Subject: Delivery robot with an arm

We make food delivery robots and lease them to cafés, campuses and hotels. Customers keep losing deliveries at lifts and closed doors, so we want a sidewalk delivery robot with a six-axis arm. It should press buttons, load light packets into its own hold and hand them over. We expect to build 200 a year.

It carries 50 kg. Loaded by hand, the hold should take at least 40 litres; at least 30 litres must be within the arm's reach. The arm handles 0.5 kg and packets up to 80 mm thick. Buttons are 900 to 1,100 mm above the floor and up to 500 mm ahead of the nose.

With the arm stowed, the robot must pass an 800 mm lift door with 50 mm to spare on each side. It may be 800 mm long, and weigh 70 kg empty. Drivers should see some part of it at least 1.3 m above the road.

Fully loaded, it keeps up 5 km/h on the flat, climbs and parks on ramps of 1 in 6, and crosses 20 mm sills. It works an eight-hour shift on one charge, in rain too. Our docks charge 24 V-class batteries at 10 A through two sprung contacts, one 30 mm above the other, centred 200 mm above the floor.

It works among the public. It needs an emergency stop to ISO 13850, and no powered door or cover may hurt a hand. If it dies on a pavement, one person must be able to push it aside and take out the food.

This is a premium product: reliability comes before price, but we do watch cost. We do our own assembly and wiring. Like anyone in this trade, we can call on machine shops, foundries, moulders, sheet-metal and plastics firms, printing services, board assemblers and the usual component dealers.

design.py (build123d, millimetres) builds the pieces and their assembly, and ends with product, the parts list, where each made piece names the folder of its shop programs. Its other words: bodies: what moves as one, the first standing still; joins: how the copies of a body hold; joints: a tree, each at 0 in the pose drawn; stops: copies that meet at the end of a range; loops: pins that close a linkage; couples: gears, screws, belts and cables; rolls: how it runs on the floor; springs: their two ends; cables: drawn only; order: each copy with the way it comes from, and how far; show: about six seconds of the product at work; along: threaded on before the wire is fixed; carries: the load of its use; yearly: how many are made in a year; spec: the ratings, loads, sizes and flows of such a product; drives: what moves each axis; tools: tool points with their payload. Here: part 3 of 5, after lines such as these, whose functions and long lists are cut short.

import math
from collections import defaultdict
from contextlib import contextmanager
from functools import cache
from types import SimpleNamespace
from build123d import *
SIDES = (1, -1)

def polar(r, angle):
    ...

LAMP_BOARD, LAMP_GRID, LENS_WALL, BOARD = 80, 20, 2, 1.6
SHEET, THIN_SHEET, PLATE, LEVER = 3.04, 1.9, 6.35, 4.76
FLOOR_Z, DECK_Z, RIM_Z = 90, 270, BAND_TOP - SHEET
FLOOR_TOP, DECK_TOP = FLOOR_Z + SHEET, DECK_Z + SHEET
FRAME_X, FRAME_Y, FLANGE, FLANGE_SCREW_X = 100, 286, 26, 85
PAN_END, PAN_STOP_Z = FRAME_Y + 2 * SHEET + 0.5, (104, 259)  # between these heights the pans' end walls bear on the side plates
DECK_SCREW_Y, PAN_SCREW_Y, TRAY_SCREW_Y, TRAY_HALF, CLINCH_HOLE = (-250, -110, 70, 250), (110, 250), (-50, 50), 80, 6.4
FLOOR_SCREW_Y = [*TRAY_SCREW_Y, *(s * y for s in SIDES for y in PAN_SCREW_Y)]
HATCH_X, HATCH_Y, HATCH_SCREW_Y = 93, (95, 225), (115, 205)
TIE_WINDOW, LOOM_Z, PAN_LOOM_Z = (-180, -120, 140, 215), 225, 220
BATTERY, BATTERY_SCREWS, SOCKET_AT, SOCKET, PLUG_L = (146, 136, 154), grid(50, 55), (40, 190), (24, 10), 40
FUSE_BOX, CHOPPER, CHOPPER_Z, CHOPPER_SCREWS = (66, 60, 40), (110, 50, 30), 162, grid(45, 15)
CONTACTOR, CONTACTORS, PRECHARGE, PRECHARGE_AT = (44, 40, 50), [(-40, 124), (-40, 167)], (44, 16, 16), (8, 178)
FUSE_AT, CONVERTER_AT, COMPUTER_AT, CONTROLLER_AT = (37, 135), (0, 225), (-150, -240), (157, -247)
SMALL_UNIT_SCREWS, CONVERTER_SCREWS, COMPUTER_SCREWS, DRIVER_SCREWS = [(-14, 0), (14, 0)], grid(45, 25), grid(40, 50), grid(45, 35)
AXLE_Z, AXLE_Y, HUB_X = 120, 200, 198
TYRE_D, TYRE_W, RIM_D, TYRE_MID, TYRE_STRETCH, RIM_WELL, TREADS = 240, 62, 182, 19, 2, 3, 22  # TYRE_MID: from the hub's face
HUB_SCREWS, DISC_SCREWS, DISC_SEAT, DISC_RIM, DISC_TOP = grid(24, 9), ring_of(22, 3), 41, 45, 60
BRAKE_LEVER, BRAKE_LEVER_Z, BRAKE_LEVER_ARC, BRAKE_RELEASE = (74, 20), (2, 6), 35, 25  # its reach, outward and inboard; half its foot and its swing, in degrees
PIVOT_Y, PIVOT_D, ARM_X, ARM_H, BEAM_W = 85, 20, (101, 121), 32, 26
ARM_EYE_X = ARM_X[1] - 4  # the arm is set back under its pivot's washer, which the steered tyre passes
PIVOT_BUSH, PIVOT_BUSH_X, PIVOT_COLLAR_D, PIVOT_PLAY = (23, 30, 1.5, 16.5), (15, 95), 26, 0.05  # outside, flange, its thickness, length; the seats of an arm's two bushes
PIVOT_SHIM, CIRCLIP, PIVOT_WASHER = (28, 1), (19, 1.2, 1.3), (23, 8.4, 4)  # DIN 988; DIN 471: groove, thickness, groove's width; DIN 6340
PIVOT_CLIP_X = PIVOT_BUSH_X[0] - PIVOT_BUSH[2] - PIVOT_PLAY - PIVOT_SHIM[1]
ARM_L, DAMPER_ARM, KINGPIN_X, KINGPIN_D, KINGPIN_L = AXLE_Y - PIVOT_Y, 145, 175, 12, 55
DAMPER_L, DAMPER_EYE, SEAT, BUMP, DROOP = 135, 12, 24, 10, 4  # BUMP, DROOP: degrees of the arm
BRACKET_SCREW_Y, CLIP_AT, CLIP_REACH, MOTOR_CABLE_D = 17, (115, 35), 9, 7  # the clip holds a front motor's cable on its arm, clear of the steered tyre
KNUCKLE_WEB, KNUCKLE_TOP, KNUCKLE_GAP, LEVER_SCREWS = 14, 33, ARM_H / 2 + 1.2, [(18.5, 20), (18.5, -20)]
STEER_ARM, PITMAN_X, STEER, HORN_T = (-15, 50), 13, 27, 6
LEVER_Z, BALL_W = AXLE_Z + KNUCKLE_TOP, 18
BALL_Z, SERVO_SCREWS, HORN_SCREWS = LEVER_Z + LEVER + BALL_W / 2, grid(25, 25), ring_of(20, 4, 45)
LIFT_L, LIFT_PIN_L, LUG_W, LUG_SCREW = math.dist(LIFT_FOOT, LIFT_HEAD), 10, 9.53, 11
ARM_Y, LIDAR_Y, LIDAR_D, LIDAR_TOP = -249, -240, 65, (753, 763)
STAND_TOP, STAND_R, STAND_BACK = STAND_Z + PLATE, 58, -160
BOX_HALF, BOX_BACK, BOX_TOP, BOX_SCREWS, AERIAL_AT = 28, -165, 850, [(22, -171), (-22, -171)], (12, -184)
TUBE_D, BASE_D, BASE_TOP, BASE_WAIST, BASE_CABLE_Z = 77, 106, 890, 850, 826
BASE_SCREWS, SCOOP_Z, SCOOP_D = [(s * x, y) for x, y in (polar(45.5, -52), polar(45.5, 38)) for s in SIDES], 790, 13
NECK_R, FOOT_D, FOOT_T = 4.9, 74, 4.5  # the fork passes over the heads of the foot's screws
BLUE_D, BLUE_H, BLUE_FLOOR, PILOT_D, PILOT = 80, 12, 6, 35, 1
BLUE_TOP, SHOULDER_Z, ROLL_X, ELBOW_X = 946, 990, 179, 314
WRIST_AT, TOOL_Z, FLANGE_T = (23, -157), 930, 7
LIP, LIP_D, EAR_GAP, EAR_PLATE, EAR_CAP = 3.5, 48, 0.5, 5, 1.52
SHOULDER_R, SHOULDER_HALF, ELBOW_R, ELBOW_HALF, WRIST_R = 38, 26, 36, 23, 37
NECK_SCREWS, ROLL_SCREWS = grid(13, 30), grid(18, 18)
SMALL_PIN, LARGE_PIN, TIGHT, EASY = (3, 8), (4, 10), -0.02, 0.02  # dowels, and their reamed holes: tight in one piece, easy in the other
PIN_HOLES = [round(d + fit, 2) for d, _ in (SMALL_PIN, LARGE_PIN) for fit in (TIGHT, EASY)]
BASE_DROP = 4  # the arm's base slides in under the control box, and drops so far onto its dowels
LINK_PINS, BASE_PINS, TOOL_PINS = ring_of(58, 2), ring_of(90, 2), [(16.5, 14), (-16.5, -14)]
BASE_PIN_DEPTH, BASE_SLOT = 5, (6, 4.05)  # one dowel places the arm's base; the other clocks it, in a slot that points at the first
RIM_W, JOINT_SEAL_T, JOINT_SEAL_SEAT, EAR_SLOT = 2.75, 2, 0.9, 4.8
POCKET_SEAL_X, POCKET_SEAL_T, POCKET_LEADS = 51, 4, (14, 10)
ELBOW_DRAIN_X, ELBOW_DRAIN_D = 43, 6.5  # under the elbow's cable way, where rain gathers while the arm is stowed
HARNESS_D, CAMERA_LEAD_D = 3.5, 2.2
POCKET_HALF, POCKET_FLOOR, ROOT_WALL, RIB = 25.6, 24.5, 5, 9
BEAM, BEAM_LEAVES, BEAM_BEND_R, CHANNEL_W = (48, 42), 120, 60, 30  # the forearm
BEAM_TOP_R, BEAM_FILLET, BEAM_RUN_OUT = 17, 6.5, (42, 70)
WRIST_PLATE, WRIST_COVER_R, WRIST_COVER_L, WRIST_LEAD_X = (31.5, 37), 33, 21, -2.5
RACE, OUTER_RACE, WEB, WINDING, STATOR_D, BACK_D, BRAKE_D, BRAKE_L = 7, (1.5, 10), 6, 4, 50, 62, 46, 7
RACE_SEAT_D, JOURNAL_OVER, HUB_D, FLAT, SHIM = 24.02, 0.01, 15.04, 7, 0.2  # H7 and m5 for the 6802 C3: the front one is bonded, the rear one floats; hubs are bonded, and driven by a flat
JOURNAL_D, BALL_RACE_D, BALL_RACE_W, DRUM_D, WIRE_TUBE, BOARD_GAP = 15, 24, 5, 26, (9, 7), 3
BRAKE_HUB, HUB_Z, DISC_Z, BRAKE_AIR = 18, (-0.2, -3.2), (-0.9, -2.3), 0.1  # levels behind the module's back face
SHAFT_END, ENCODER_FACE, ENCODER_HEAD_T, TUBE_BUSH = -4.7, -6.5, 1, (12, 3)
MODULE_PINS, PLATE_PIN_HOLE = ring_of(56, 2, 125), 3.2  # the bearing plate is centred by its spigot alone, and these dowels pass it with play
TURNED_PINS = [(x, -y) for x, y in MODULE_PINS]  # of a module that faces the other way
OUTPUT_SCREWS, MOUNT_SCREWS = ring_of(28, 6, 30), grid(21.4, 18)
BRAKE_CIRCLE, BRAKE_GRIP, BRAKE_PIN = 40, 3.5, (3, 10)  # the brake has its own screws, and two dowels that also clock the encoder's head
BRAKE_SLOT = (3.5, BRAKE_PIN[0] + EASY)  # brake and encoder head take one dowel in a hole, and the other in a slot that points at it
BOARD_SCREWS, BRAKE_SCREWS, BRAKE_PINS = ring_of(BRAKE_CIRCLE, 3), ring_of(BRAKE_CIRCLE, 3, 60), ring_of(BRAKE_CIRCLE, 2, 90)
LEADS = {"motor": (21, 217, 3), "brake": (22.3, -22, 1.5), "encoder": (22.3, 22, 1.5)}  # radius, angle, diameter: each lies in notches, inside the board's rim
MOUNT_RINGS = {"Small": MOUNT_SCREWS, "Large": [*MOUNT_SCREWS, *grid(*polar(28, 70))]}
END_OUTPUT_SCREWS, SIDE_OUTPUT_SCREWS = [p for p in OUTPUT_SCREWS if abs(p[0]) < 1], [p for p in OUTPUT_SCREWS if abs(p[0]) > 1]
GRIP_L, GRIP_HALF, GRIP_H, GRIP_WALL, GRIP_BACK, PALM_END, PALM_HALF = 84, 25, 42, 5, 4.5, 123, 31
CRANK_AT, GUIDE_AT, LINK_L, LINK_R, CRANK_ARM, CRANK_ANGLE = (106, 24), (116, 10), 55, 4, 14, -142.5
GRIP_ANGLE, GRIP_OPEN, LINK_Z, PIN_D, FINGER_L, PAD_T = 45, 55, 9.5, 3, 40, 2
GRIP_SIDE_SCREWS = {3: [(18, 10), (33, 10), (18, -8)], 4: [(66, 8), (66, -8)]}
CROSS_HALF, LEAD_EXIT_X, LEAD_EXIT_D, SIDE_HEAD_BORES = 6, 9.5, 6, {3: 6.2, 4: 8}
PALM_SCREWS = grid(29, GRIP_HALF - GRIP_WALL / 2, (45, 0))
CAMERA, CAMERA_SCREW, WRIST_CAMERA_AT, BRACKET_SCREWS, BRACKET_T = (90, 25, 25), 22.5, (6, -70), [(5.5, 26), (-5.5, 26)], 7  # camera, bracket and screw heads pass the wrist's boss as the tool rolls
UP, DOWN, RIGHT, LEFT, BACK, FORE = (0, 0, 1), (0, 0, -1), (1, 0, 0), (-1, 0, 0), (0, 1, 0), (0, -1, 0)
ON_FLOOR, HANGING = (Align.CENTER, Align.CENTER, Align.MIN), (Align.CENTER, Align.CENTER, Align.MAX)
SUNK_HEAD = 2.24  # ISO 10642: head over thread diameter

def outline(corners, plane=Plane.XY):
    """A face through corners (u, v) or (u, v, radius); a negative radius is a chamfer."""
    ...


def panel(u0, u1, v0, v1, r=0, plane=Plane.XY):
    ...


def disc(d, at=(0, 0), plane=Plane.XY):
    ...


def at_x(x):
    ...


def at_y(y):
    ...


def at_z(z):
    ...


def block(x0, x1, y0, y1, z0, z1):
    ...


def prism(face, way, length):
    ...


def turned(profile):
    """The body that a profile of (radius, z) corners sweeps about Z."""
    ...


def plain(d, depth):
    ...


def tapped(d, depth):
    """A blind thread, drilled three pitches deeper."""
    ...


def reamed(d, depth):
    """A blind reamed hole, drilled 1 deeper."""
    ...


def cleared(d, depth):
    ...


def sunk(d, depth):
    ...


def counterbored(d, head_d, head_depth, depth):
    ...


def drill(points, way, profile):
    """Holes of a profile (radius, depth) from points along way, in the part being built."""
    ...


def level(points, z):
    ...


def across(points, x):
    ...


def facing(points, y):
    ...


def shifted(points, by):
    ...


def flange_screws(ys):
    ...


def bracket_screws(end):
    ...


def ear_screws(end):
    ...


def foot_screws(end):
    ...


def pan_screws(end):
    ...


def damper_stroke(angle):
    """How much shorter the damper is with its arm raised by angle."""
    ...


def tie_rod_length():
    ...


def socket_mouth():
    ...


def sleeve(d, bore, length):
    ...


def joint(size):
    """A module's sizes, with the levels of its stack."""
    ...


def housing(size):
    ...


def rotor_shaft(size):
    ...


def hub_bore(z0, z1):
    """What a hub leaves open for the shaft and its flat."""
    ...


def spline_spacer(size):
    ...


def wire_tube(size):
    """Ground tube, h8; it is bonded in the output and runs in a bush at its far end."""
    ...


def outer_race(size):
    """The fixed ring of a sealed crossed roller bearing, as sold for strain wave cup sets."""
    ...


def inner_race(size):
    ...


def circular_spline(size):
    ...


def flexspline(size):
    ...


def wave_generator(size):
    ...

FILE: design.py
def stator(size):
    j = joint(size)
    top, low, r = j.stack_z, j.stack_z - j.stack, STATOR_D / 2
    with BuildPart() as ring:
        add(turned([(17.5, top + WINDING, 1.5), (r - 1.6, top + WINDING, 1.5), (r - 1.6, top), (r, top), (r, low), (r - 1.6, low), (r - 1.6, low - WINDING, 1.5), (17.5, low - WINDING, 1.5)]))
    return ring.part


def rotor(size):
    return sleeve(33.8, DRUM_D, joint(size).stack + 1)


def make_large_housing():
    return housing("Large")


def make_small_housing():
    return housing("Small")


def make_large_rotor_shaft():
    return rotor_shaft("Large")


def make_small_rotor_shaft():
    return rotor_shaft("Small")


def make_large_spline_spacer():
    return spline_spacer("Large")


def make_small_spline_spacer():
    return spline_spacer("Small")


def make_large_wire_tube():
    return wire_tube("Large")


def make_small_wire_tube():
    return wire_tube("Small")


def make_large_outer_race():
    return outer_race("Large")


def make_small_outer_race():
    return outer_race("Small")


def make_large_inner_race():
    return inner_race("Large")


def make_small_inner_race():
    return inner_race("Small")


def make_large_circular_spline():
    return circular_spline("Large")


def make_small_circular_spline():
    return circular_spline("Small")


def make_large_flexspline():
    return flexspline("Large")


def make_small_flexspline():
    return flexspline("Small")


def make_large_wave_generator():
    return wave_generator("Large")


def make_small_wave_generator():
    return wave_generator("Small")


def make_large_stator():
    return stator("Large")


def make_small_stator():
    return stator("Small")


def make_large_rotor():
    return rotor("Large")


def make_small_rotor():
    return rotor("Small")


def make_bearing_plate():
    """The module's back face is z = 0."""
    r = STATOR_D / 2 + 0.03
    with BuildPart() as plate:
        add(turned([(11, 0), (BACK_D / 2 - 0.1, 0, -0.3), (BACK_D / 2 - 0.1, 1.5), (r, 1.5), (r, 2.5, -0.3), (15, 2.5), (15, 6), (RACE_SEAT_D / 2, 6, -0.4), (RACE_SEAT_D / 2, 1 - SHIM), (11, 1 - SHIM)]))
        drill(level(MOUNT_RINGS["Large"], 0), UP, cleared(3, 1.5))
        drill(level(MODULE_PINS, 0), UP, plain(PLATE_PIN_HOLE, 1.5))
        drill(level(BRAKE_SCREWS, 0), UP, plain(2.5, 2.5))
        drill(level(BRAKE_PINS, 0), UP, plain(BRAKE_PIN[0] + TIGHT, 2.5))
        drill(level([polar(*LEADS["motor"][:2])], 0), UP, plain(4.2, 2.5))
    return plate.part


def make_ball_bearing_outer():
    return sleeve(BALL_RACE_D, 18, BALL_RACE_W)


def make_ball_bearing_inner():
    return sleeve(17.9, JOURNAL_D, BALL_RACE_W)


def make_bearing_shim():  # chosen to leave the rotor 0.05 of end play
    return sleeve(BALL_RACE_D - 0.2, 20, SHIM)


def lead_notches(z, *names):
    """Notches from the rim, each 1 wider than its lead."""
    return [Rot(0, 0, angle) * panel(r - half, 30, -half, half, half - 0.1, at_z(z)) for r, angle, d in map(LEADS.get, names) for half in [d / 2 + 0.5]]


def make_brake_body():
    """Steel counter plate, armature, springs and coil; the disc lies between plate and armature."""
    plate, armature = DISC_Z[0] + BRAKE_AIR, DISC_Z[1] - BRAKE_AIR
    with BuildPart() as brake:
        add(turned([(11.5, 0), (BRAKE_D / 2, 0), (BRAKE_D / 2, -BRAKE_L, -0.4), (13, -BRAKE_L), (13, armature), (17.5, armature), (17.5, plate), (11.5, plate)]))
        drill(level(BRAKE_SCREWS, -BRAKE_L), UP, counterbored(2.5, 4.9, BRAKE_L - BRAKE_GRIP, BRAKE_L))
        drill(level(BOARD_SCREWS, 0), DOWN, plain(2.5, BRAKE_L))
        drill(level(BRAKE_PINS[:1], 0), DOWN, plain(BRAKE_PIN[0] + EASY, BRAKE_L))
        with BuildSketch(), Locations(BRAKE_PINS[1]):
            SlotOverall(*BRAKE_SLOT, rotation=90)
        extrude(amount=-BRAKE_L, mode=Mode.SUBTRACT)
        extrude(lead_notches(0, "motor"), BRAKE_L, dir=DOWN, mode=Mode.SUBTRACT)
        extrude(lead_notches(-BRAKE_GRIP, "brake"), BRAKE_L, dir=DOWN, mode=Mode.SUBTRACT)
    return brake.part


def hub_square(grow, z):
    half = BRAKE_HUB / 2 + grow
    return panel(-half, half, -half, half, 4.5 + grow, at_z(z))


def make_brake_hub():
    with BuildPart() as hub:
        extrude(hub_square(0, HUB_Z[0]), HUB_Z[0] - HUB_Z[1], dir=DOWN)
        add(hub_bore(HUB_Z[1], 0), mode=Mode.SUBTRACT)
    return hub.part


def make_brake_disc():  # floats on the square hub, so that the springs clamp both its faces
    with BuildPart() as friction:
        extrude(disc(34, plane=at_z(DISC_Z[0])) - hub_square(0.02, DISC_Z[0]), DISC_Z[0] - DISC_Z[1], dir=DOWN)
    return friction.part


def make_motor_encoder_ring():
    """The outer of the encoder's two copper-patterned rings; neither is a magnet."""
    with BuildPart() as ring:
        add(turned([(HUB_D / 2, HUB_Z[1]), (12.5, HUB_Z[1]), (12.5, ENCODER_FACE), (8.3, ENCODER_FACE), (8.3, SHAFT_END), (HUB_D / 2, SHAFT_END)]))
    return ring.part


def make_output_encoder_ring():
    return sleeve(16, WIRE_TUBE[0] + 0.04, SHAFT_END - ENCODER_FACE - 0.3)


def make_encoder_head():
    """It lies on the brake's back, and reads each ring all round by a set of coils of its own."""
    with BuildPart() as head:
        add(sleeve(BRAKE_D, 10, ENCODER_HEAD_T))
        drill(level(BOARD_SCREWS, 0), UP, plain(2.7, ENCODER_HEAD_T))
        drill(level(BRAKE_PINS[:1], 0), UP, plain(BRAKE_PIN[0] + EASY, ENCODER_HEAD_T))
        with BuildSketch(), Locations(BRAKE_PINS[1]):
            SlotOverall(*BRAKE_SLOT, rotation=90)
        extrude(amount=ENCODER_HEAD_T, mode=Mode.SUBTRACT)
        extrude(lead_notches(0, "motor", "brake"), ENCODER_HEAD_T, dir=UP, mode=Mode.SUBTRACT)
    return head.part


def make_driver_spacer():
    return sleeve(4.5, 2.7, BOARD_GAP - ENCODER_HEAD_T)


def make_driver_board():
    with BuildPart() as board:
        add(sleeve(BRAKE_D + 1, 8, BOARD))
        drill(level(BOARD_SCREWS, 0), UP, plain(2.7, BOARD))
        extrude(lead_notches(0, *LEADS), BOARD, dir=UP, mode=Mode.SUBTRACT)
    return board.part


# ---- Links of the arm
LARGE_L, SMALL_L = -joint("Large").back_z, -joint("Small").back_z
J1_Z, J3_X = BLUE_TOP - BLUE_FLOOR + PILOT, ROLL_X - BLUE_FLOOR + PILOT
SHOULDER_OUT, ELBOW_OUT = LARGE_L + LIP - SHOULDER_HALF, SMALL_L + LIP - ELBOW_HALF  # the output faces, from the link's middle
J5_Z = TOOL_Z + WRIST_PLATE[1] - PILOT
WRIST_TOP = J5_Z + SMALL_L + LIP - SHOULDER_Z
WRIST_FROM_ELBOW = (WRIST_AT[0] - ELBOW_X, WRIST_AT[1] - ARM_Y)
TOOL_X = WRIST_AT[0] + SMALL_L + FLANGE_T - PILOT
# a fork's sections: along the link, cover side, drive side, half height, corner radius, roundness
SHOULDER_FORK = dict(rows=[(0, -44, 50.4, 38, 5, 0), (14, -44, 50.4, 36, 5.5, 0), (30, -43.7, 50.4, 31.5, 8, 0), (48, -43, 50, 30.5, 12, 0), (72, -41.5, 46, 34, 19, 0.2), (96, -39.3, 40.5, 37.7, 27, 0.7), (J3_X - SMALL_L, -38.5, 38.5, 38.5, 30, 1)],
                     r=SHOULDER_R, half=SHOULDER_HALF, out=SHOULDER_OUT, od=70, slot=(44, 44), rib=(60, 90), root=(MOUNT_SCREWS, LIP_D), pins=(MODULE_PINS, SMALL_PIN[0], ROOT_WALL + 2), cap=62)
ELBOW_FORK = dict(rows=[(0, -39, 44, 36, 5, 0), (25, -39, 44, 36, 6, 0), (52, -39, 43.6, 36.3, 11, 0.05), (82, -38.8, 41.5, 37.2, 19, 0.35), (112, -38.5, 39, 38.3, 27, 0.85), (ELBOW_X - ROLL_X, -38.5, 38.5, 38.5, 30, 1)],
                  r=ELBOW_R, half=ELBOW_HALF, out=ELBOW_OUT, od=62, slot=(27, 56), rib=(66, 104), root=(ROLL_SCREWS, 11), pins=([(y, x) for x, y in LINK_PINS], LARGE_PIN[0], ROOT_WALL + 1), cap=60)


def base_outside(grow=0):
    return [(BASE_D / 2 + grow, STAND_TOP), (BASE_D / 2 + grow, SCOOP_Z - 5, 40), (TUBE_D / 2 + grow, BASE_WAIST - 14, 130), (TUBE_D / 2 + grow, BASE_TOP, -0.4)]


def make_arm_base():
    seat = J1_Z - LARGE_L
    with BuildPart() as base:
        add(turned([*base_outside(), (BACK_D / 2, BASE_TOP, -0.6), (BACK_D / 2, seat), (LIP_D / 2, seat), (LIP_D / 2, seat - LIP), (35, seat - LIP), (35, STAND_TOP)]))
        drill(level(MOUNT_RINGS["Large"], seat), DOWN, cleared(3, LIP))
        drill(level(MODULE_PINS, seat), DOWN, plain(SMALL_PIN[0] + EASY, LIP))
        drill(level(BASE_PINS[:1], STAND_TOP), UP, reamed(LARGE_PIN[0] + EASY, BASE_PIN_DEPTH))
        with BuildSketch(at_z(STAND_TOP)), Locations(BASE_PINS[1]):
            SlotOverall(*BASE_SLOT)
        extrude(amount=BASE_PIN_DEPTH, mode=Mode.SUBTRACT)
        drill(level(BASE_SCREWS, BASE_TOP), DOWN, counterbored(5, SCOOP_D, BASE_TOP - SCOOP_Z, BASE_TOP - STAND_TOP))
        drill([(0, 60, BASE_CABLE_Z)], FORE, plain(10.5, 30))
    return base.part


def make_control_box():
    with BuildPart() as box:
        extrude(panel(-BOX_HALF, BOX_HALF, ARM_Y + 20, BOX_BACK, 4, at_z(STAND_TOP)), BOX_TOP - STAND_TOP, dir=UP)
        fillet(box.faces().sort_by(Axis.Z)[-1].edges(), 2)
        extrude(panel(-BOX_HALF + 2.5, BOX_HALF - 2.5, ARM_Y, BOX_BACK - 2.5, 2, at_z(STAND_TOP)), BOX_TOP - STAND_TOP - 2.5, dir=UP, mode=Mode.SUBTRACT)
        for x, y in BOX_SCREWS:
            extrude(disc(8.5, (x, y), at_z(STAND_TOP)), 14, dir=UP)
        for lift in (0, BASE_DROP):
            add(Pos(0, ARM_Y, lift) * turned([(0, STAND_TOP), *base_outside(0.3), (0, BASE_TOP)]), mode=Mode.SUBTRACT)
        drill(level(BOX_SCREWS, STAND_TOP), UP, plain(2.3, 12))
        drill(level([AERIAL_AT], BOX_TOP), DOWN, plain(6.4, 3))
    return box.part


def make_arm_controller():
    with BuildPart() as unit:
        add(block(-22, 22, BOX_BACK - 2.5, BOX_BACK - 11.5, STAND_TOP + 17, BOX_TOP - 8))
    return unit.part


def make_aerial():
    with BuildPart() as aerial:
        add(turned([(0, 36), (1.6, 36, 1.2), (3.6, 16), (4.2, 0), (3, 0), (3, -11), (0, -11)]))
    return aerial.part


def joint_sleeve(length, bore):
    """A cover tube below z = 0, centred on its module by a land."""
    r = TUBE_D / 2
    with BuildPart() as tube:
        add(turned([(bore / 2, -0.4), (r, -0.4, -0.3), (r, -length, -0.3), (r - 2, -length), (r - 2, -8), (bore / 2, -8, -0.5)]))
    return tube.part


def make_base_sleeve():
    return joint_sleeve(BLUE_TOP - BLUE_H - BASE_TOP, joint("Large").od)


def make_roll_sleeve():
    return joint_sleeve(ROLL_X - BLUE_H - (J3_X - SMALL_L), joint("Small").od)


def make_blue_ring():
    """The output flange of base and upper arm; its face is z = 0."""
    with BuildPart() as ring:
        add(turned([(5.5, 0), (BLUE_D / 2, 0, -0.6), (BLUE_D / 2, -BLUE_H, -0.6), (35.5, -BLUE_H), (35.5, -BLUE_FLOOR), (PILOT_D / 2 + 0.02, -BLUE_FLOOR), (PILOT_D / 2 + 0.02, PILOT - BLUE_FLOOR), (5.5, PILOT - BLUE_FLOOR)]))
        drill(level(OUTPUT_SCREWS, 0), DOWN, sunk(4, BLUE_FLOOR))
        drill(level([*NECK_SCREWS, *ROLL_SCREWS], 0), DOWN, plain(3, BLUE_FLOOR))
        drill(level(LINK_PINS, 0), DOWN, plain(LARGE_PIN[0] + TIGHT, BLUE_FLOOR))
    return ring.part


def make_shoulder():
    """About the shoulder axis, which is y."""
    foot, lip, side = BLUE_TOP - SHOULDER_Z, LIP - SHOULDER_HALF, at_y(-SHOULDER_HALF)
    z = foot + FOOT_T + NECK_R
    x = math.sqrt((SHOULDER_R + NECK_R) ** 2 - z * z)
    with BuildPart() as eye:
        extrude(disc(2 * SHOULDER_R, plane=at_y(-SHOULDER_HALF)), 2 * SHOULDER_HALF, dir=BACK)
        extrude(outline([(0, 0), (-x, z), (-x, foot + 1), (x, foot + 1), (x, z)], side).cut(*(disc(2 * NECK_R, (s * x, z), side) for s in SIDES)), 2 * SHOULDER_HALF, dir=BACK)
        extrude(disc(FOOT_D, plane=at_z(foot)), FOOT_T, dir=UP)
        drill([(0, SHOULDER_HALF, 0)], FORE, [(35.5, 0), (35, 0.5), (35, SHOULDER_HALF - lip), (LIP_D / 2, SHOULDER_HALF - lip), (LIP_D / 2, 2 * SHOULDER_HALF)])
        drill(facing(MOUNT_RINGS["Large"], -SHOULDER_HALF), BACK, cleared(3, LIP))
        drill(facing(TURNED_PINS, -SHOULDER_HALF), BACK, plain(SMALL_PIN[0] + EASY, LIP))
        drill(level(NECK_SCREWS, foot), UP, cleared(3, FOOT_T))
        drill(level(LINK_PINS, foot), UP, plain(LARGE_PIN[0] + EASY, FOOT_T))
        extrude(panel(-4, 4, -20, 4, 3.9, at_z(foot)), 12, dir=UP, mode=Mode.SUBTRACT)  # cable way
        extrude(panel(-5, 5, -34.5, -20, 3.3, at_y(-SHOULDER_HALF)), LIP, dir=BACK, mode=Mode.SUBTRACT)
    return eye.part


def fork_section(x, y0, y1, half, r, roundness):
    """A rounded rectangle that passes over into a circle."""
    mid, width, points = (y0 + y1) / 2, (y1 - y0) / 2, []
    for sy, sz, turn in ((1, 1, 0), (-1, 1, 90), (-1, -1, 180), (1, -1, 270)):
        side = polar(1, turn)
        spots = [((width * side[0], half * side[1]), turn), *(((sy * (width - r) + polar(r, turn + a)[0], sz * (half - r) + polar(r, turn + a)[1]), turn + 12 + a * 66 / 90) for a in (0, 45, 90))]
        points += [Vector(x, mid + y + roundness * (polar(width, a)[0] - y), z + roundness * (polar(half, a)[1] - z)) for (y, z), a in spots]
    runs = [[points[(k + i) % 16] for i in range(3)] for k in range(1, 16, 2)]
    return Wire([Edge.make_three_point_arc(a, b, c) if (b - a).cross(c - a).length > 1e-3 else Edge.make_line(a, c) for a, b, c in runs])


def fork_body(fork):
    """The link's outer shape: it runs along x from the round end on the hinge axis y."""
    _, y0, y1, r, edge, _ = fork["rows"][0]
    end = Solid.revolve(outline([(0, y0), (0, y1), (r, y1, edge), (r, y0, edge)], Plane((0, 0, 0), x_dir=DOWN, z_dir=RIGHT)), 180, Axis.Y)
    return Solid.make_loft([fork_section(*row) for row in fork["rows"]]).fuse(end)


def rib_screws(fork):
    return [(x, 0) for x in fork["rib"]]


def fork_yoke(fork):
    half, floor, root = fork["half"] + EAR_GAP, fork["out"] - PILOT, fork["rows"][-1][0]
    face, (near, far), (screws, bore), (rib0, rib1) = fork["out"] + EAR_PLATE, fork["slot"], fork["root"], fork["rib"]
    pins, pin_d, pin_depth = fork["pins"]
    with BuildPart() as yoke:
        add(fork_body(fork) & block(-60, 200, -half, 60, -60, 60))
        extrude(outline([(-60, 60), (near, 60), (near, 0), (far + 0.01, 0), (far, -60), (-60, -60)] if far > near else [(-60, 60), (near, 60), (near, -60), (-60, -60)], at_y(-half)), 2 * half, dir=BACK, mode=Mode.SUBTRACT)
        pocket = panel(0, root - ROOT_WALL, -POCKET_HALF, POCKET_HALF, 4.8, at_y(-half)) - panel(rib0 - RIB / 2, rib1 + RIB / 2, -RIB / 2, RIB / 2, RIB / 2, at_y(-half))
        extrude(pocket, half + max(half, POCKET_FLOOR), dir=BACK, mode=Mode.SUBTRACT)
        drill([(0, -half, 0)], BACK, plain(2 * fork["r"] + 3, 2 * half))
        drill([(0, half, 0)], BACK, [*plain(fork["od"] + 1.5, floor - half), (PILOT_D / 2 + 0.05, floor - half), (PILOT_D / 2 + 0.05, floor + PILOT - half)])
        drill([(0, face, 0)], BACK, plain(fork["cap"] + 0.4, 5))
        drill(facing(OUTPUT_SCREWS, face), FORE, sunk(4, EAR_PLATE + PILOT))
        extrude(panel(-3.5, 28, -EAR_SLOT / 2, EAR_SLOT / 2, 2.3, at_y(face)), EAR_PLATE + PILOT, dir=FORE, mode=Mode.SUBTRACT)  # cable way
        extrude(panel(22, 50, -7, 7, 6.5, at_y(half - 1)), floor + 4.5 - half + 1, dir=BACK, mode=Mode.SUBTRACT)
        drill(facing(rib_screws(fork), 60), FORE, counterbored(4, 7.5, 60 - rib_screw_seat(fork), 120))
        drill(across(screws, root), LEFT, cleared(3, ROOT_WALL))
        drill(across(pins, root), LEFT, reamed(pin_d + EASY, pin_depth))
        drill([(root, 0, 0)], LEFT, plain(bore, ROOT_WALL + 5))
    return yoke.part


def rib_screw_seat(fork):
    return 35 - 6 - fork["half"] - EAR_GAP


def fork_cover(fork):
    half, outside = fork["half"] + EAR_GAP, fork["rows"][0][1]
    with BuildPart() as cover:
        add(fork_body(fork) & block(-60, 200, -60, -half, -60, 60))
        drill([(0, -half, 0)], FORE, plain(2 * (fork["r"] - RIM_W), -outside - half - 2.2))
        drill([(0, -half, 0)], FORE, plain(2 * fork["r"] + 1, JOINT_SEAL_SEAT))
        drill(facing(rib_screws(fork), -half), FORE, tapped(4, 7.6))
    return cover.part


def make_shoulder_yoke():
    return fork_yoke(SHOULDER_FORK)


def make_shoulder_cover():
    return fork_cover(SHOULDER_FORK)


def make_elbow_yoke():
    with BuildPart() as yoke:
        add(fork_yoke(ELBOW_FORK))
        drill([(ELBOW_DRAIN_X, ELBOW_OUT, 0)], BACK, plain(ELBOW_DRAIN_D, 2 * EAR_PLATE))
    return yoke.part


def make_elbow_cover():
    return fork_cover(ELBOW_FORK)


def joint_seal(fork):
    """Closed-cell silicone sponge with a PTFE face: it is stuck to the cover's rim, and wipes the other link, squeezed by 30%."""
    return sleeve(2 * fork["r"] - 0.4, 2 * (fork["r"] - RIM_W), JOINT_SEAL_T)


def make_shoulder_seal():
    return joint_seal(SHOULDER_FORK)


def make_elbow_seal():
    return joint_seal(ELBOW_FORK)


def make_pocket_seal():  # closed-cell EPDM; it shuts the arm roll's board off from the open fork
    y, z = SHOULDER_HALF + EAR_GAP + 0.5, POCKET_HALF + 0.5
    with BuildPart() as wall:
        extrude(panel(-y, y, -z, z, 0.5, at_x(POCKET_SEAL_X)), POCKET_SEAL_T, dir=RIGHT)
        for s, d in zip(SIDES, (HARNESS_D, CAMERA_LEAD_D)):
            extrude(disc(d + 0.6, (POCKET_LEADS[0], s * POCKET_LEADS[1]), at_x(POCKET_SEAL_X)), POCKET_SEAL_T, dir=RIGHT, mode=Mode.SUBTRACT)
    return wall.part


def ear_cap(fork):
    with BuildPart() as cap:
        Cylinder(fork["cap"] / 2, EAR_CAP, align=ON_FLOOR)
    return cap.part


def make_shoulder_cap():
    return ear_cap(SHOULDER_FORK)


def make_elbow_cap():
    return ear_cap(ELBOW_FORK)


def beam_path(start=0, short=0, z=0):
    """The forearm's middle line, from start beyond the elbow to short of the wrist."""
    x, y = WRIST_FROM_ELBOW
    corner = (y / math.tan(math.radians(BEAM_LEAVES)), y, z)
    with BuildLine(mode=Mode.PRIVATE) as path:
        FilletPolyline((*polar(start, BEAM_LEAVES), z), corner, (x + short, y, z), radius=BEAM_BEND_R)
    return path.wire()


def beam_strip(width, start, short, z):
    return Face(beam_path(start + width / 2, short + width / 2, z).offset_2d(width / 2))


def cover_screws():
    return [polar(62, BEAM_LEAVES), *((x, WRIST_FROM_ELBOW[1]) for x in (-140, WRIST_FROM_ELBOW[0] + 62))]


def cap_screws():
    return [(0, s * (WRIST_R - 3)) for s in SIDES]


def beam_section(place, x, grow=0):
    (w, h), r = BEAM, BEAM_TOP_R
    return place * outline([(-w / 2 - grow, -h / 2), (w / 2 + grow, -h / 2), (w / 2 + grow, h / 2 + grow, r), (-w / 2 - grow, h / 2 + grow, r)], at_x(x))

def beam_root(place, r):
    """Where the beam grows out of a boss of radius r along +x: filleted in plan, and its rounding runs out."""
    (w, h), (square, rounded) = BEAM, BEAM_RUN_OUT
    y = w / 2 + BEAM_FILLET
    x = math.sqrt((r + BEAM_FILLET) ** 2 - y * y)
    root = outline([(0, 0), (x, -y), (x, -w / 2), (square, -w / 2), (square, w / 2), (x, w / 2), (x, y)], at_z(-h / 2)).cut(*(disc(2 * BEAM_FILLET, (x, s * y), at_z(-h / 2)) for s in SIDES))
    fade = Solid.make_loft([beam_section(place, square, 5.5).outer_wire(), beam_section(place, rounded).outer_wire()], ruled=True)
    return [place * prism(root, UP, h), fade & place * block(square, rounded, -w / 2, w / 2, -h / 2, h / 2)]


def make_forearm():
    h, wrist, low, leaving = BEAM[1], WRIST_FROM_ELBOW, -ELBOW_HALF, Rot(0, 0, BEAM_LEAVES)
    with BuildPart() as arm:
        sweep(beam_section(leaving, BEAM_RUN_OUT[1]), beam_path(BEAM_RUN_OUT[1], BEAM_RUN_OUT[1]))
        for at, r, bottom, top, place in (((0, 0), ELBOW_R, low, ELBOW_HALF, leaving), (wrist, WRIST_R, -h / 2, WRIST_TOP, Pos(*wrist))):
            add(beam_root(place, r))
            extrude(disc(2 * r, at, at_z(bottom)), top - bottom, dir=UP)
            drill([(*at, bottom)], UP, [(BACK_D / 2 + 0.5, 0), (BACK_D / 2, 0.5), (BACK_D / 2, top - LIP - bottom), (LIP_D / 2, top - LIP - bottom), (LIP_D / 2, top - bottom)])
            drill(level(shifted(MOUNT_SCREWS, at), top), DOWN, cleared(3, LIP))
            drill(level(shifted(TURNED_PINS, at), top), DOWN, plain(SMALL_PIN[0] + EASY, LIP))
            extrude(place * panel(20, r - 1.2, -4, 4, 3.3, at_z(top)), top - 11, dir=DOWN, mode=Mode.SUBTRACT)  # cable way
            extrude(place * panel(r - 3.5, 52, -5, 5, 4.9, at_z(low)), 17 - low, dir=UP, mode=Mode.SUBTRACT)
        channel = beam_strip(CHANNEL_W, 42, 42, low).cut(*(disc(9, p, at_z(low)) for p in cover_screws()))
        extrude(channel, 15 - low, dir=UP, mode=Mode.SUBTRACT)
        extrude(beam_strip(CHANNEL_W + 6.4, 38.8, 38.8, low), EAR_CAP - h / 2 - low, dir=UP, mode=Mode.SUBTRACT)
        drill(level(cover_screws(), EAR_CAP - h / 2), UP, tapped(3, 8))
        drill(level(shifted(cap_screws(), wrist), WRIST_TOP), DOWN, tapped(2.5, 7))
    return arm.part


def make_forearm_cover():
    with BuildPart() as cover:
        extrude(beam_strip(CHANNEL_W + 6, 39, 39, -BEAM[1] / 2), EAR_CAP, dir=UP)
        drill(level(cover_screws(), -BEAM[1] / 2), UP, cleared(3, EAR_CAP))
    return cover.part


def make_wrist_cap():
    with BuildPart() as cap:
        add(turned([(0, 17), (WRIST_R, 17, 8), (WRIST_R, 0), (WRIST_R - 2, 0), (WRIST_R - 2, 15, 6), (0, 15)]))
        for x, y in cap_screws():
            add(prism(disc(9, (x, y)), UP, 16) & turned([(0, 16), (WRIST_R - 1, 16, 7), (WRIST_R - 1, 0), (0, 0)]))
        drill(level(cap_screws(), 17), DOWN, counterbored(2.5, 4.9, 13, 17))
    return cap.part


def wrist_outline(r, top, x):
    """Round below the tool's axis, square above it."""
    return outline([(-r, top), (-r, -r, r), (r, -r, r), (r, top)], at_x(x))


def wrist_cover_screws():
    return [(s * 28, 26.5) for s in SIDES]


def make_wrist_bracket():
    """About the point where the wrist's axes cross."""
    (low, top), r, back = WRIST_PLATE, WRIST_COVER_R, -ROOT_WALL - WRIST_COVER_L
    with BuildPart() as bracket:
        extrude(wrist_outline(WRIST_COVER_R, top, 0), ROOT_WALL, dir=LEFT)
        extrude(outline([(back, -r, 9), (r, -r, r), (r, r, r), (back, r, 9)], at_z(low)), top - low, dir=UP)
        drill([(0, 0, top)], DOWN, plain(PILOT_D + 0.1, PILOT))
        drill([(0, 0, 0)], LEFT, plain(LIP_D, ROOT_WALL))
        drill(across(MOUNT_SCREWS, 0), LEFT, cleared(3, ROOT_WALL))
        drill(across(MODULE_PINS, 0), LEFT, plain(SMALL_PIN[0] + EASY, ROOT_WALL))
        drill(across(wrist_cover_screws(), 0), LEFT, plain(2.5, ROOT_WALL))
        drill(level(SIDE_OUTPUT_SCREWS, low), UP, sunk(4, top - low))
        drill([(WRIST_LEAD_X, 0, top)], DOWN, plain(11, top - LIP_D / 2 + 2))  # cable way
    return bracket.part


def make_wrist_cover():
    with BuildPart() as cover:
        for grow, mode in ((0, Mode.ADD), (-2, Mode.SUBTRACT)):
            shape = prism(wrist_outline(WRIST_COVER_R + grow, WRIST_PLATE[0] - 0.1, -ROOT_WALL), LEFT, WRIST_COVER_L + grow)
            back = shape.faces().sort_by(Axis.X)[0].edges().sort_by(Axis.Z)[:-1]
            add(shape.fillet(9 + grow, back), mode=mode)
        for y, z in wrist_cover_screws():
            extrude(disc(8.6, (y, z), at_x(-ROOT_WALL)), 13, dir=LEFT)
        drill(across(wrist_cover_screws(), -ROOT_WALL - WRIST_COVER_L), RIGHT, counterbored(2.5, 4.9, WRIST_COVER_L - 6, WRIST_COVER_L))
    return cover.part


def make_tool_flange():
    """Its face is z = 0; +y points down."""
    with BuildPart() as flange:
        add(turned([(5.5, 0), (BACK_D / 2, 0, -0.8), (BACK_D / 2, -FLANGE_T, -0.3), (PILOT_D / 2 + 0.02, -FLANGE_T), (PILOT_D / 2 + 0.02, PILOT - FLANGE_T), (5.5, PILOT - FLANGE_T)]))
        drill(level(END_OUTPUT_SCREWS, 0), DOWN, sunk(4, FLANGE_T))
        drill(level(SIDE_OUTPUT_SCREWS, 0), DOWN, cleared(4, FLANGE_T))
        drill(level(BRACKET_SCREWS, 0), DOWN, plain(3, FLANGE_T))
        drill(level(TOOL_PINS, 0), DOWN, plain(SMALL_PIN[0] + TIGHT, FLANGE_T))
    return flange.part


def make_camera_bracket():
    x, z = WRIST_CAMERA_AT
    back, top = x - CAMERA[2], z + CAMERA[1] / 2 + 0.3
    with BuildPart() as bracket:
        extrude(outline([(BRACKET_T, -22), (0, -22), (0, -31.6), (-15, -31.6), (-15, top + 3, 2), (back - 4, top + 3, 3), (back - 4, z), (back, z), (back, top), (-3, top), (-3, -44, 4), (BRACKET_T, -35, 3)], at_y(-9.5)), 19, dir=BACK)
        extrude(panel(-30, 30, z - 6, z + 6, 5.9, at_x(back)), 4, dir=LEFT)
        drill([(0, y, -z) for y, z in BRACKET_SCREWS], RIGHT, cleared(3, BRACKET_T))
        drill([(back, s * CAMERA_SCREW, z) for s in SIDES], LEFT, cleared(3, 4))
    return bracket.part


# ---- Gripper: x points out of the tool flange, the fingers open along y
def make_gripper_frame():
    inner, h = GRIP_HALF - GRIP_WALL, GRIP_H / 2 - 3
    with BuildPart() as frame:
        extrude(outline([(0, -GRIP_HALF, 1), (GRIP_L, -GRIP_HALF), (GRIP_L, -inner), (GRIP_BACK, -inner, 4.8), (GRIP_BACK, inner, 4.8), (GRIP_L, inner), (GRIP_L, GRIP_HALF), (0, GRIP_HALF, 1)], at_z(-h)), 2 * h, dir=UP)
        drill(across(SIDE_OUTPUT_SCREWS, 0), RIGHT, cleared(4, GRIP_BACK))
        drill(across(TOOL_PINS, 0), RIGHT, plain(SMALL_PIN[0] + EASY, GRIP_BACK + 1))
        drill([(0, 0, 0)], RIGHT, plain(11, GRIP_BACK))
        drill([(LEAD_EXIT_X, GRIP_HALF, 0)], FORE, plain(LEAD_EXIT_D, GRIP_WALL + 2))  # for the camera's lead
        for s in SIDES:
            drill(level(PALM_SCREWS, s * h), (0, 0, -s), tapped(2.5, 5.6))
            for d, points in GRIP_SIDE_SCREWS.items():
                drill(facing(points, s * GRIP_HALF), (0, -s, 0), counterbored(d, SIDE_HEAD_BORES[d], d - 1, GRIP_WALL))
    return frame.part


def make_palm_plate():
    top, inside = GRIP_H / 2, LINK_Z + SHEET + 0.16
    with BuildPart() as plate:
        shape = [(0, GRIP_HALF, 1), (GRIP_L + 3, GRIP_HALF, 6), (CRANK_AT[0] - 8, PALM_HALF, 8), (CRANK_AT[0] + 7, PALM_HALF, 7), (PALM_END, 14, 7)]
        extrude(outline([*shape, *((x, -y, r) for x, y, r in shape[::-1])], at_z(top)), top - inside, dir=DOWN)
        add(block(-1, GRIP_L + 0.3, -40, 40, inside, top - 3), mode=Mode.SUBTRACT)
        drill(level(PALM_SCREWS, top), DOWN, cleared(2.5, 3))
        drill([(x, s * y, inside) for x, y in (CRANK_AT, GUIDE_AT) for s in SIDES], UP, plain(PIN_D + 0.1, 4))
    return plate.part


def link_plate(bars):
    with BuildPart() as link:
        for length, angle in bars:
            extrude(Rot(0, 0, angle) * panel(-LINK_R, length + LINK_R, -LINK_R, LINK_R, LINK_R), SHEET, dir=UP)
        drill([(0, 0, 0), *((*polar(*bar), 0) for bar in bars)], UP, plain(PIN_D - 0.02, SHEET))
    return link.part


def make_crank_link():
    return link_plate([(LINK_L, 0), (CRANK_ARM, CRANK_ANGLE)])


def make_guide_link():
    return link_plate([(LINK_L, 0)])


def make_finger():
    """About the pin of its guide link."""
    x, y, face, h = CRANK_AT[0] - GUIDE_AT[0], CRANK_AT[1] - GUIDE_AT[1], PAD_T - GUIDE_AT[1], LINK_Z - 0.15
    with BuildPart() as finger:
        extrude(outline([(x - 7, y + 1, 4), (-3, -5, 4), (12, face, 3), (FINGER_L, face, 1), (FINGER_L, face + 5, 2), (17, face + 8, 8), (x + 1, y + 7, 4)], at_z(-h)), 2 * h, dir=UP)
        for s in SIDES:
            add(block(14, FINGER_L + 1, -20, 20, s * 7, s * h), mode=Mode.SUBTRACT)
        drill([(0, 0, h), (x, y, h)], DOWN, plain(PIN_D + 0.1, 2 * h))
    return finger.part


def make_finger_pad():
    with BuildPart() as pad:
        extrude(panel(15, FINGER_L - 1, -7, 7, 2, at_y(PAD_T - GUIDE_AT[1])), PAD_T, dir=FORE)
    return pad.part


def crank_pin(angle):
    return shifted([polar(CRANK_ARM, angle + CRANK_ANGLE)], CRANK_AT)[0]


def make_cross_head():  # hardened: the crank pins slide in its slots
    with BuildPart() as head:
        extrude(panel(-CROSS_HALF, CROSS_HALF, -19, 19, 1, at_z(-PLATE / 2)), PLATE, dir=UP)
        for s in SIDES:
            extrude(panel(-1.6, 1.6, s * 7.5, s * 25, 1.6, at_z(-PLATE / 2)), PLATE, dir=UP, mode=Mode.SUBTRACT)
        drill([(CROSS_HALF, 0, 0)], LEFT, cleared(3, 2 * CROSS_HALF))
    return head.part


def make_grip_servo():
    half = GRIP_HALF - GRIP_WALL
    with BuildPart() as servo:
        add(block(13, 74, -half, half, -14, 14))
        drill([(74, 0, 0)], LEFT, plain(8.06, 36))
        for s in SIDES:
            for d, points in GRIP_SIDE_SCREWS.items():
                drill(facing(points, s * half), (0, -s, 0), plain(d, 8))
    return servo.part


def make_grip_rod():
    end = crank_pin(GRIP_ANGLE)[0] - CROSS_HALF
    with BuildPart() as rod:
        extrude(disc(8, plane=at_x(end)), 49, dir=LEFT)
        drill([(end, 0, 0)], LEFT, plain(3, 9))
    return rod.part


# ---- Standard parts: a screw's origin is the middle of the face that bears, and its shank points to -z
def socket_screw(head, d, length, key, top):
    with BuildPart() as screw:
        add(turned([(0, top), *head, (d / 2, -length, -0.12 * d), (0, -length)]))
        with BuildSketch(at_z(top)):
            RegularPolygon(key / 2, 6, major_radius=False)
        extrude(amount=-0.45 * d, mode=Mode.SUBTRACT)
    return screw.part


def make_cap_screw(d, length):
    r, key = {2.5: (2.25, 2), 3: (2.75, 2.5), 4: (3.5, 3), 5: (4.25, 4), 6: (5, 5)}[d]
    return socket_screw([(r, d, -0.1 * d), (r, 0), (d / 2, 0)], d, length, key, d)


def make_button_screw(d, length):
    r, key = {2.5: (2.35, 1.5), 3: (2.85, 2), 4: (3.8, 2.5), 5: (4.75, 3), 6: (5.25, 4), 8: (7, 5)}[d]
    return socket_screw([(0.42 * r, 0.55 * d), (0.9 * r, 0.22 * d), (r, 0.08 * d), (r, 0), (d / 2, 0)], d, length, key, 0.55 * d)


def make_countersunk_screw(d, length):
    r = SUNK_HEAD * d / 2
    return socket_screw([(r, 0), (d / 2, d / 2 - r)], d, length, {4: 2.5, 5: 3, 6: 4}[d], 0)


def make_tapping_screw(d, length):
    with BuildPart() as screw:
        add(turned([(0, 0.83 * d), (0.63 * d, 0.83 * d), (0.95 * d, 0.42 * d), (0.95 * d, 0), (d / 2, 0), (d / 2, 0.8 * d - length), (0.1 * d, -length), (0, -length)]))
    return screw.part


def shoulder_screw(d, length):  # ISO 7379
    r, h, thread, thread_l = {6: (5, 4.5, 5, 9.5), 8: (6.5, 5.5, 6, 11), 12: (9, 9, 10, 16)}[d]
    return socket_screw([(r, h, -0.4), (r, 0), (d / 2 - 0.015, 0), (d / 2 - 0.015, -length), (thread / 2, -length)], thread, length + thread_l, d / 2, h)


def make_damper_pin():
    return shoulder_screw(8, DAMPER_EYE)


def make_kingpin():
    return shoulder_screw(KINGPIN_D, KINGPIN_L)


def make_lift_pin():
    return shoulder_screw(6, LIFT_PIN_L)


def make_lock_nut(d):
    flats, h, overall = {4: (7, 3.2, 5), 5: (8, 4.7, 6.2), 6: (10, 5.2, 7)}[d]
    with BuildPart() as nut:
        with BuildSketch():
            RegularPolygon(flats / 2, 6, major_radius=False)
        extrude(amount=h)
        Cylinder(0.45 * flats, overall, align=ON_FLOOR)
        Hole(d / 2)
    return nut.part


def make_thin_nut(d):
    with BuildPart() as nut:
        with BuildSketch():
            RegularPolygon(5, 6, major_radius=False)
        extrude(amount=3.2)
        Hole(d / 2)
    return nut.part


def make_clinch_nut():
    with BuildPart() as nut:
        add(turned([(2.5, 2), (4.35, 2), (4.35, 0), (CLINCH_HOLE / 2, 0), (CLINCH_HOLE / 2, -0.9), (2.5, -0.9)]))
    return nut.part


def make_pivot_washer():
    return sleeve(*PIVOT_WASHER)


def dowel(d, length):  # ISO 8734
    with BuildPart() as pin:
        add(turned([(0, 0), (d / 2, 0, -0.3), (d / 2, length, -0.3), (0, length)]))
    return pin.part


def make_long_dowel():
    return dowel(PIN_D, 32)


def make_short_dowel():
    return dowel(PIN_D, 24)


def make_joint_dowel():
    return dowel(*SMALL_PIN)


def make_brake_dowel():
    return dowel(*BRAKE_PIN)


def make_link_dowel():
    return dowel(*LARGE_PIN)


# ---- Putting it together: where each copy sits, which body carries it, and the step that fits it
# Every screw in metal that has no lock nut is fitted with medium thread locker; the screws of the joints are class 12.9.
# The arm's covers, caps, sleeves and control box are bedded in liquid gasket, and soft sealant closes each wire tube's mouth round its leads
PLACES, BODIES = defaultdict(list), defaultdict(list, chassis=[])
ORDER, JOINS, JOINTS, LOOPS, COUPLES, SPRINGS, STOPS, DRIVES = ([] for _ in range(8))
bench = SimpleNamespace(steps=ORDER, body="chassis", frame=Location())


def spot(origin=(0, 0, 0), z=UP, x=None):
    return Location(Plane(origin, x_dir=x, z_dir=z))


def world(point=(0, 0, 0)):
    return [round(c, 3) + 0.0 for c in (bench.frame * Pos(Vector(point))).position]


def heading(way):
    return [round(c, 4) + 0.0 for c in (bench.frame * Pos(Vector(way))).position - bench.frame.position]


@contextmanager
def on(body=None, frame=Location()):
    """What follows belongs to a body, and is placed in a frame."""
    before = bench.body, bench.frame
    bench.body, bench.frame = body or bench.body, bench.frame * frame
    yield
    bench.body, bench.frame = before


@contextmanager
def aside(name, way, travel, pushed=None, drop=0):
    """What follows is built aside, and then fitted as one; at the end of its way it may drop into place."""
    outer, bench.steps = bench.steps, []
    yield
    outer.append({"group": name, "steps": bench.steps})
    bench.steps = outer
    if drop:
        outer.append({"put": ["@" + name], "path": [[0, 0, drop], heading(Vector(way) * travel)]})
    else:
        fit(["@" + name], way, travel, **({"aside": pushed} if pushed else {}))


def copy(name, place=Location(), body=None):
    PLACES[name].append(bench.frame * place)
    BODIES[body or bench.body].append(f"{name}-{len(PLACES[name])}")
    return BODIES[body or bench.body][-1]


def fit(labels, way=UP, travel=60, **more):
    bench.steps.append({"put": labels, **({"from": heading(way), "travel": travel, **more} if bench.steps else {})})
    return labels


def fit_along(label, *moves):
    """By several straight moves, given from its place outward."""
    bench.steps.append({"put": [label], "path": [heading(move) for move in moves]})
    return label


def put(name, place=Location(), way=UP, travel=60, body=None, **joins):
    """One copy, from a direction; a join is given as glue=copy or press=copy."""
    label, = fit([copy(name, place, body)], way, travel)
    JOINS.extend([label, other, kind] for kind, others in joins.items() for other in ([others] if isinstance(others, str) else others))
    return label


def put_all(name, points, way, travel=30, **joins):
    """Copies at points, their z axes toward the side that they come from."""
    labels = fit([copy(name, spot(point, way)) for point in points], way, travel)
    JOINS.extend([label, other, kind] for label in labels for kind, other in joins.items())
    return labels


def screws(head, d, length, points, way, travel=0):
    return put_all(f"{head} screw {'M' * (head != 'Tapping')}{d:g}x{length:g}", points, way, travel or length + 1)


def hinge(name, parent, child, at, axis, span=None, kind="hinge", **more):
    JOINTS.append({"name": name, "type": kind, "on": parent, "moves": child, "at": world(at), "axis": heading(axis), **({"range": list(span)} if span else {}), **more})


def loop(first, second, at, axis, **more):
    LOOPS.append({"between": [first, second], "at": world(at), "axis": heading(axis), **more})


def drive(name, by, rated, peak, speed, brake=True):
    DRIVES.append({"joint": name, "by": by, "rated": rated, "peak": peak, "speed": speed, "brake": brake})


def copies(name, piece):
    return [place * piece for place in PLACES[name]]


# ---- The frame and what stands in it
def fit_unit(name, at, points, d, length, z=FLOOR_TOP, sheet=SHEET):
    """A bought unit on a sheet, screwed from below."""
    label = put(name, Pos(*at, z), UP, 200)
    screws("Button", d, length, level(shifted(points, at), z - sheet), DOWN)
    return label


def fit_side_plate(side):
    out, x = (side, 0, 0), side * FLANGE_SCREW_X
    with aside(f"side plate {side}", out, 60):
        plate = put("Side plate" if side > 0 else "Right side plate")
        put_all("Clinch nut", [(x, y, DECK_Z - SHEET) for y in DECK_SCREW_Y + HATCH_SCREW_Y], DOWN, 10, press=plate)
        put_all("Clinch nut", [(x, y, FLOOR_TOP + SHEET) for y in FLOOR_SCREW_Y], UP, 10, press=plate)
        with on(frame=Rot(0, 0, 90 - 90 * side)):
            put_all("Loom grommet", [(FRAME_X, 0, LOOM_Z)], RIGHT, 10)
            for end in SIDES:
                put("Damper bracket", Pos(0, end * (PIVOT_Y + DAMPER_ARM), AXLE_Z + DAMPER_L), RIGHT, 30)
                screws("Button", 6, 16, across(bracket_screws(end), FRAME_X - SHEET), LEFT)


def fit_pivot_housing(end):
    with on(frame=Pos(0, end * PIVOT_Y) * Rot(0, 0, 90 - 90 * end)), aside(f"pivot housing {end}", (-end, 0, 0), 40):
        member = put("Pivot housing")
        for s in SIDES:
            inner = fit_along(copy("Pivot bush", spot((s * PIVOT_BUSH_X[0], 0, AXLE_Z), (-s, 0, 0))), (-s * PIVOT_BUSH[3], 0, 0), (0, 40, 0))
            JOINS.append([inner, member, "press"])
            put_all("Pivot bush", [(s * PIVOT_BUSH_X[1], 0, AXLE_Z)], (s, 0, 0), 20, press=member)


def fit_frame():
    fit_side_plate(1)
    for end in SIDES:
        fit_pivot_housing(end)
    fit_side_plate(-1)
    for s in SIDES:
        screws("Button", 6, 16, across([*ear_screws(1), *ear_screws(-1)], s * FRAME_X), (s, 0, 0))
    with aside("rear pan", DOWN, 200):
        put("Rear pan")
        put_all("Loom grommet", [(0, PAN_END, PAN_LOOM_Z)], BACK, 10)
        for at in CONTACTORS:
            fit_unit("Contactor", at, SMALL_UNIT_SCREWS, 4, 12)
        fit_unit("Precharge module", PRECHARGE_AT, SMALL_UNIT_SCREWS, 4, 12)
        fit_unit("Fuse box", FUSE_AT, SMALL_UNIT_SCREWS, 4, 12)
        fit_unit("Converter", CONVERTER_AT, CONVERTER_SCREWS, 4, 12)
        put("Brake chopper", spot((0, PAN_END - SHEET, CHOPPER_Z), FORE, RIGHT), FORE, 40)
        screws("Button", 4, 12, facing(shifted(CHOPPER_SCREWS, (0, CHOPPER_Z)), PAN_END), BACK)
    with aside("front pan", DOWN, 200):
        put("Front pan")
        with on(frame=Pos(0, -AXLE_Y)):
            servo = fit([copy("Steering servo", Pos(0, 0, FLOOR_TOP)), copy("Servo horn", Pos(0, 0, LEVER_Z), "pitman")], UP, 200)
            screws("Button", 5, 12, level(SERVO_SCREWS, FLOOR_Z), DOWN)
            with on("pitman"):
                put("Pitman arm", Pos(0, 0, LEVER_Z))
                screws("Button", 4, 10, level(HORN_SCREWS, LEVER_Z + LEVER), UP)
            hinge("steer", "chassis", "pitman", (0, 0, LEVER_Z), UP, (-STEER, STEER))
            drive("steer", servo, 12, 24, 60, False)
    screws("Button", 5, 10, level([*pan_screws(1), *pan_screws(-1)], FLOOR_Z), DOWN)
    screws("Button", 6, 12, level([*foot_screws(1), *foot_screws(-1)], FLOOR_Z), DOWN)


def fit_battery():
    with aside("battery", DOWN, 170):
        put("Battery tray")
        fit_unit("Battery", (0, 0), BATTERY_SCREWS, 6, 12)
    screws("Button", 5, 10, level(flange_screws(TRAY_SCREW_Y), FLOOR_Z), DOWN)
    fit_along(copy("Battery plug", spot(socket_mouth() + (0, 0, FLOOR_TOP), BACK)), (0, 40, 0), (0, 0, 500))
    put("Service hatch", travel=400)
    screws("Button", 5, 10, level(flange_screws(HATCH_SCREW_Y), DECK_TOP), UP)


# ---- A corner: swing arm, damper, knuckle and wheel
CORNERS = {"front left": (1, -1), "front right": (-1, -1), "rear left": (1, 1), "rear right": (-1, 1)}
TYRES = {}


def fit_wheel(corner, side, at):
    """The hub motor with its tyre and disc, on the face at."""
    carrier, wheel, release = bench.body, f"{corner} wheel", f"{corner} brake release"
    with on(frame=spot(at, (side, 0, 0), (0, CORNERS[corner][1], 0))):
        with aside(wheel, UP, 110):
            *motor, lever = fit([copy("Hub stator"), copy("Hub rotor", body=wheel), copy("Brake lever", body=release)])
            with on(wheel):
                TYRES[wheel] = put("Tyre", Pos(0, 0, TYRE_MID), press=motor[1])
                cover = put("Wheel disc")
                screws("Button", 4, 8, level(DISC_SCREWS, DISC_SEAT + 2.5), UP)
                put("Wheel ring", Pos(0, 0, DISC_RIM + 2.5), glue=cover)
                put("Wheel cap", Pos(0, 0, DISC_TOP - 1.5), glue=cover)
        screws("Cap", 6, 20, level(HUB_SCREWS, -9), DOWN)
        hinge(release, carrier, release, (0, 0, sum(BRAKE_LEVER_Z) / 2), UP, (0, BRAKE_RELEASE), holds_by=[motor[0], lever])
        STOPS.extend({"joint": release, "at": angle, "between": [motor[0], lever]} for angle in (0, BRAKE_RELEASE))
    hinge(wheel, carrier, wheel, at, RIGHT)
    drive(wheel, motor, 7, 20, 800)


def fit_damper(corner, side, end, arm):
    body, rod = f"{corner} damper", f"{corner} damper rod"
    with on(frame=Pos(side * (ARM_X[1] + DAMPER_EYE / 2), end * (PIVOT_Y + DAMPER_ARM), AXLE_Z)):
        unit = fit([copy("Damper body", body=body), copy("Damper rod", body=rod), copy("Coil spring", Pos(0, 0, SEAT), body)], (side, 0, 0), 20)
        for z, carrier in ((0, arm), (DAMPER_L, "chassis")):
            put("Damper pin", spot((side * DAMPER_EYE / 2, 0, z), (side, 0, 0)), (side, 0, 0), 24, carrier)
        hinge(f"{corner} damper eye", "chassis", body, (0, 0, DAMPER_L), RIGHT, (-5, 5))
        hinge(f"{corner} stroke", body, rod, (0, 0, SEAT), UP, (damper_stroke(-DROOP), damper_stroke(BUMP)), "slide")
        loop(arm, rod, (0, 0, 0), RIGHT)
        SPRINGS.append({"copy": unit[2], "from": [rod, world((0, 0, SEAT))], "to": [body, world((0, 0, DAMPER_L - SEAT))]})
        STOPS.extend({"joint": f"{corner} stroke", "at": damper_stroke(angle), "between": unit[:2]} for angle in (-DROOP, BUMP))


def fit_tie_rod(corner, side):
    rod, knuckle, length = f"{corner} tie rod", f"{corner} knuckle", tie_rod_length()
    with on(rod, Pos(side * PITMAN_X, STEER_ARM[1] - AXLE_Y, BALL_Z) * Rot(0, 0, 90 - 90 * side)):
        with aside(rod, RIGHT, 120):
            put("Tie rod", spot(((length - 110) / 2, 0, 0), LEFT))
            for u, way, carrier in ((0, LEFT, "pitman"), (length, RIGHT, knuckle)):
                place = spot((u, 0, 0), UP, -Vector(way))
                put("Thin nut M6", place * spot((30, 0, 0), RIGHT), way, 20)
                fit([copy("Rod end eye", place), copy("Rod end ball", place, carrier)], way, 16)
        with on("pitman"):
            screws("Cap", 6, 30, [(0, 0, BALL_W / 2)], UP, 120)
            nut = copy("Lock nut M6", spot((0, 0, LEVER_Z - BALL_Z), DOWN))
            bench.steps.append({"put": [nut], "path": [[0, 0, -12], [0, 24, 0], [0, 0, 200]]})
        hinge(rod, "pitman", rod, (0, 0, 0), RIGHT, (-35, 35), "ball")
        loop(rod, knuckle, (length, 0, 0), UP, type="ball")


def fit_knuckle(corner, side, arm):
    knuckle = f"{corner} knuckle"
    with on(knuckle, Pos(side * KINGPIN_X, -AXLE_Y, AXLE_Z)):
        with aside(knuckle, (side, 0, 0), 60):
            put("Knuckle", Rot(0, 0, 90 - 90 * side))
            fit_wheel(corner, side, (side * (HUB_X - KINGPIN_X), 0, 0))
            put("Steering arm", spot((0, 0, KNUCKLE_TOP + LEVER * (side < 0)), (0, 0, side), (side, 0, 0)), (-side, 0, 0), 40)
            screws("Button", 5, 12, [(side * u, v, KNUCKLE_TOP + LEVER) for u, v in LEVER_SCREWS], UP)
        put("Kingpin", Pos(0, 0, KINGPIN_L - KNUCKLE_GAP), UP, 72)
        screws("Cap", 6, 30, [(side * STEER_ARM[0], STEER_ARM[1], KNUCKLE_TOP + LEVER + BALL_W)], UP)
        put_all("Lock nut M6", [(side * STEER_ARM[0], STEER_ARM[1], KNUCKLE_TOP)], DOWN, 12)
        hinge(f"{corner} kingpin", arm, knuckle, (0, 0, 0), UP, (-STEER - 5, STEER + 5))


def fit_corner(corner):
    (side, end), arm = CORNERS[corner], f"{corner} arm"
    pivot, out = (0, end * PIVOT_Y, AXLE_Z), (side, 0, 0)
    with on(arm), aside(arm, out, 100):
        with on(frame=spot(pivot, (0, 0, side * end), out)):
            beam = put("Front arm" if end < 0 else "Rear arm")
            put("Pivot shaft", spot(z=RIGHT), LEFT, 25, press=beam)
            put_all("Pivot washer", [(ARM_EYE_X, 0, 0)], RIGHT, 10)
            screws("Button", 8, 20, [(ARM_EYE_X + PIVOT_WASHER[2], 0, 0)], RIGHT)
            for s in SIDES * (end < 0):
                put_all("Kingpin bush", [(KINGPIN_X, ARM_L, s * ARM_H / 2)], (0, 0, s), 12, press=beam)
        if end > 0:
            fit_wheel(corner, side, (side * HUB_X, AXLE_Y, AXLE_Z))
        else:
            with on(frame=spot((side * CLIP_AT[0], -PIVOT_Y - CLIP_AT[1], AXLE_Z + ARM_H / 2), UP, out)):
                put("Cable clip", travel=20)
                screws("Button", 4, 8, [(0, 0, 2)], UP)
    for name, x in (("Pivot shim", PIVOT_CLIP_X), ("Pivot circlip", PIVOT_CLIP_X - CIRCLIP[1])):  # through the housing's window, from the battery's bay
        fit_along(copy(name, spot((side * x, *pivot[1:]), out, UP), arm), (-side * 7, 0, 0), (0, -end * 50, 0), (0, 0, 200))
    hinge(f"{corner} swing", "chassis", arm, (side * sum(PIVOT_BUSH_X) / 2, *pivot[1:]), (end, 0, 0), (-DROOP, BUMP))
    fit_damper(corner, side, end, arm)
    if end < 0:
        fit_tie_rod(corner, side)
        fit_knuckle(corner, side, arm)
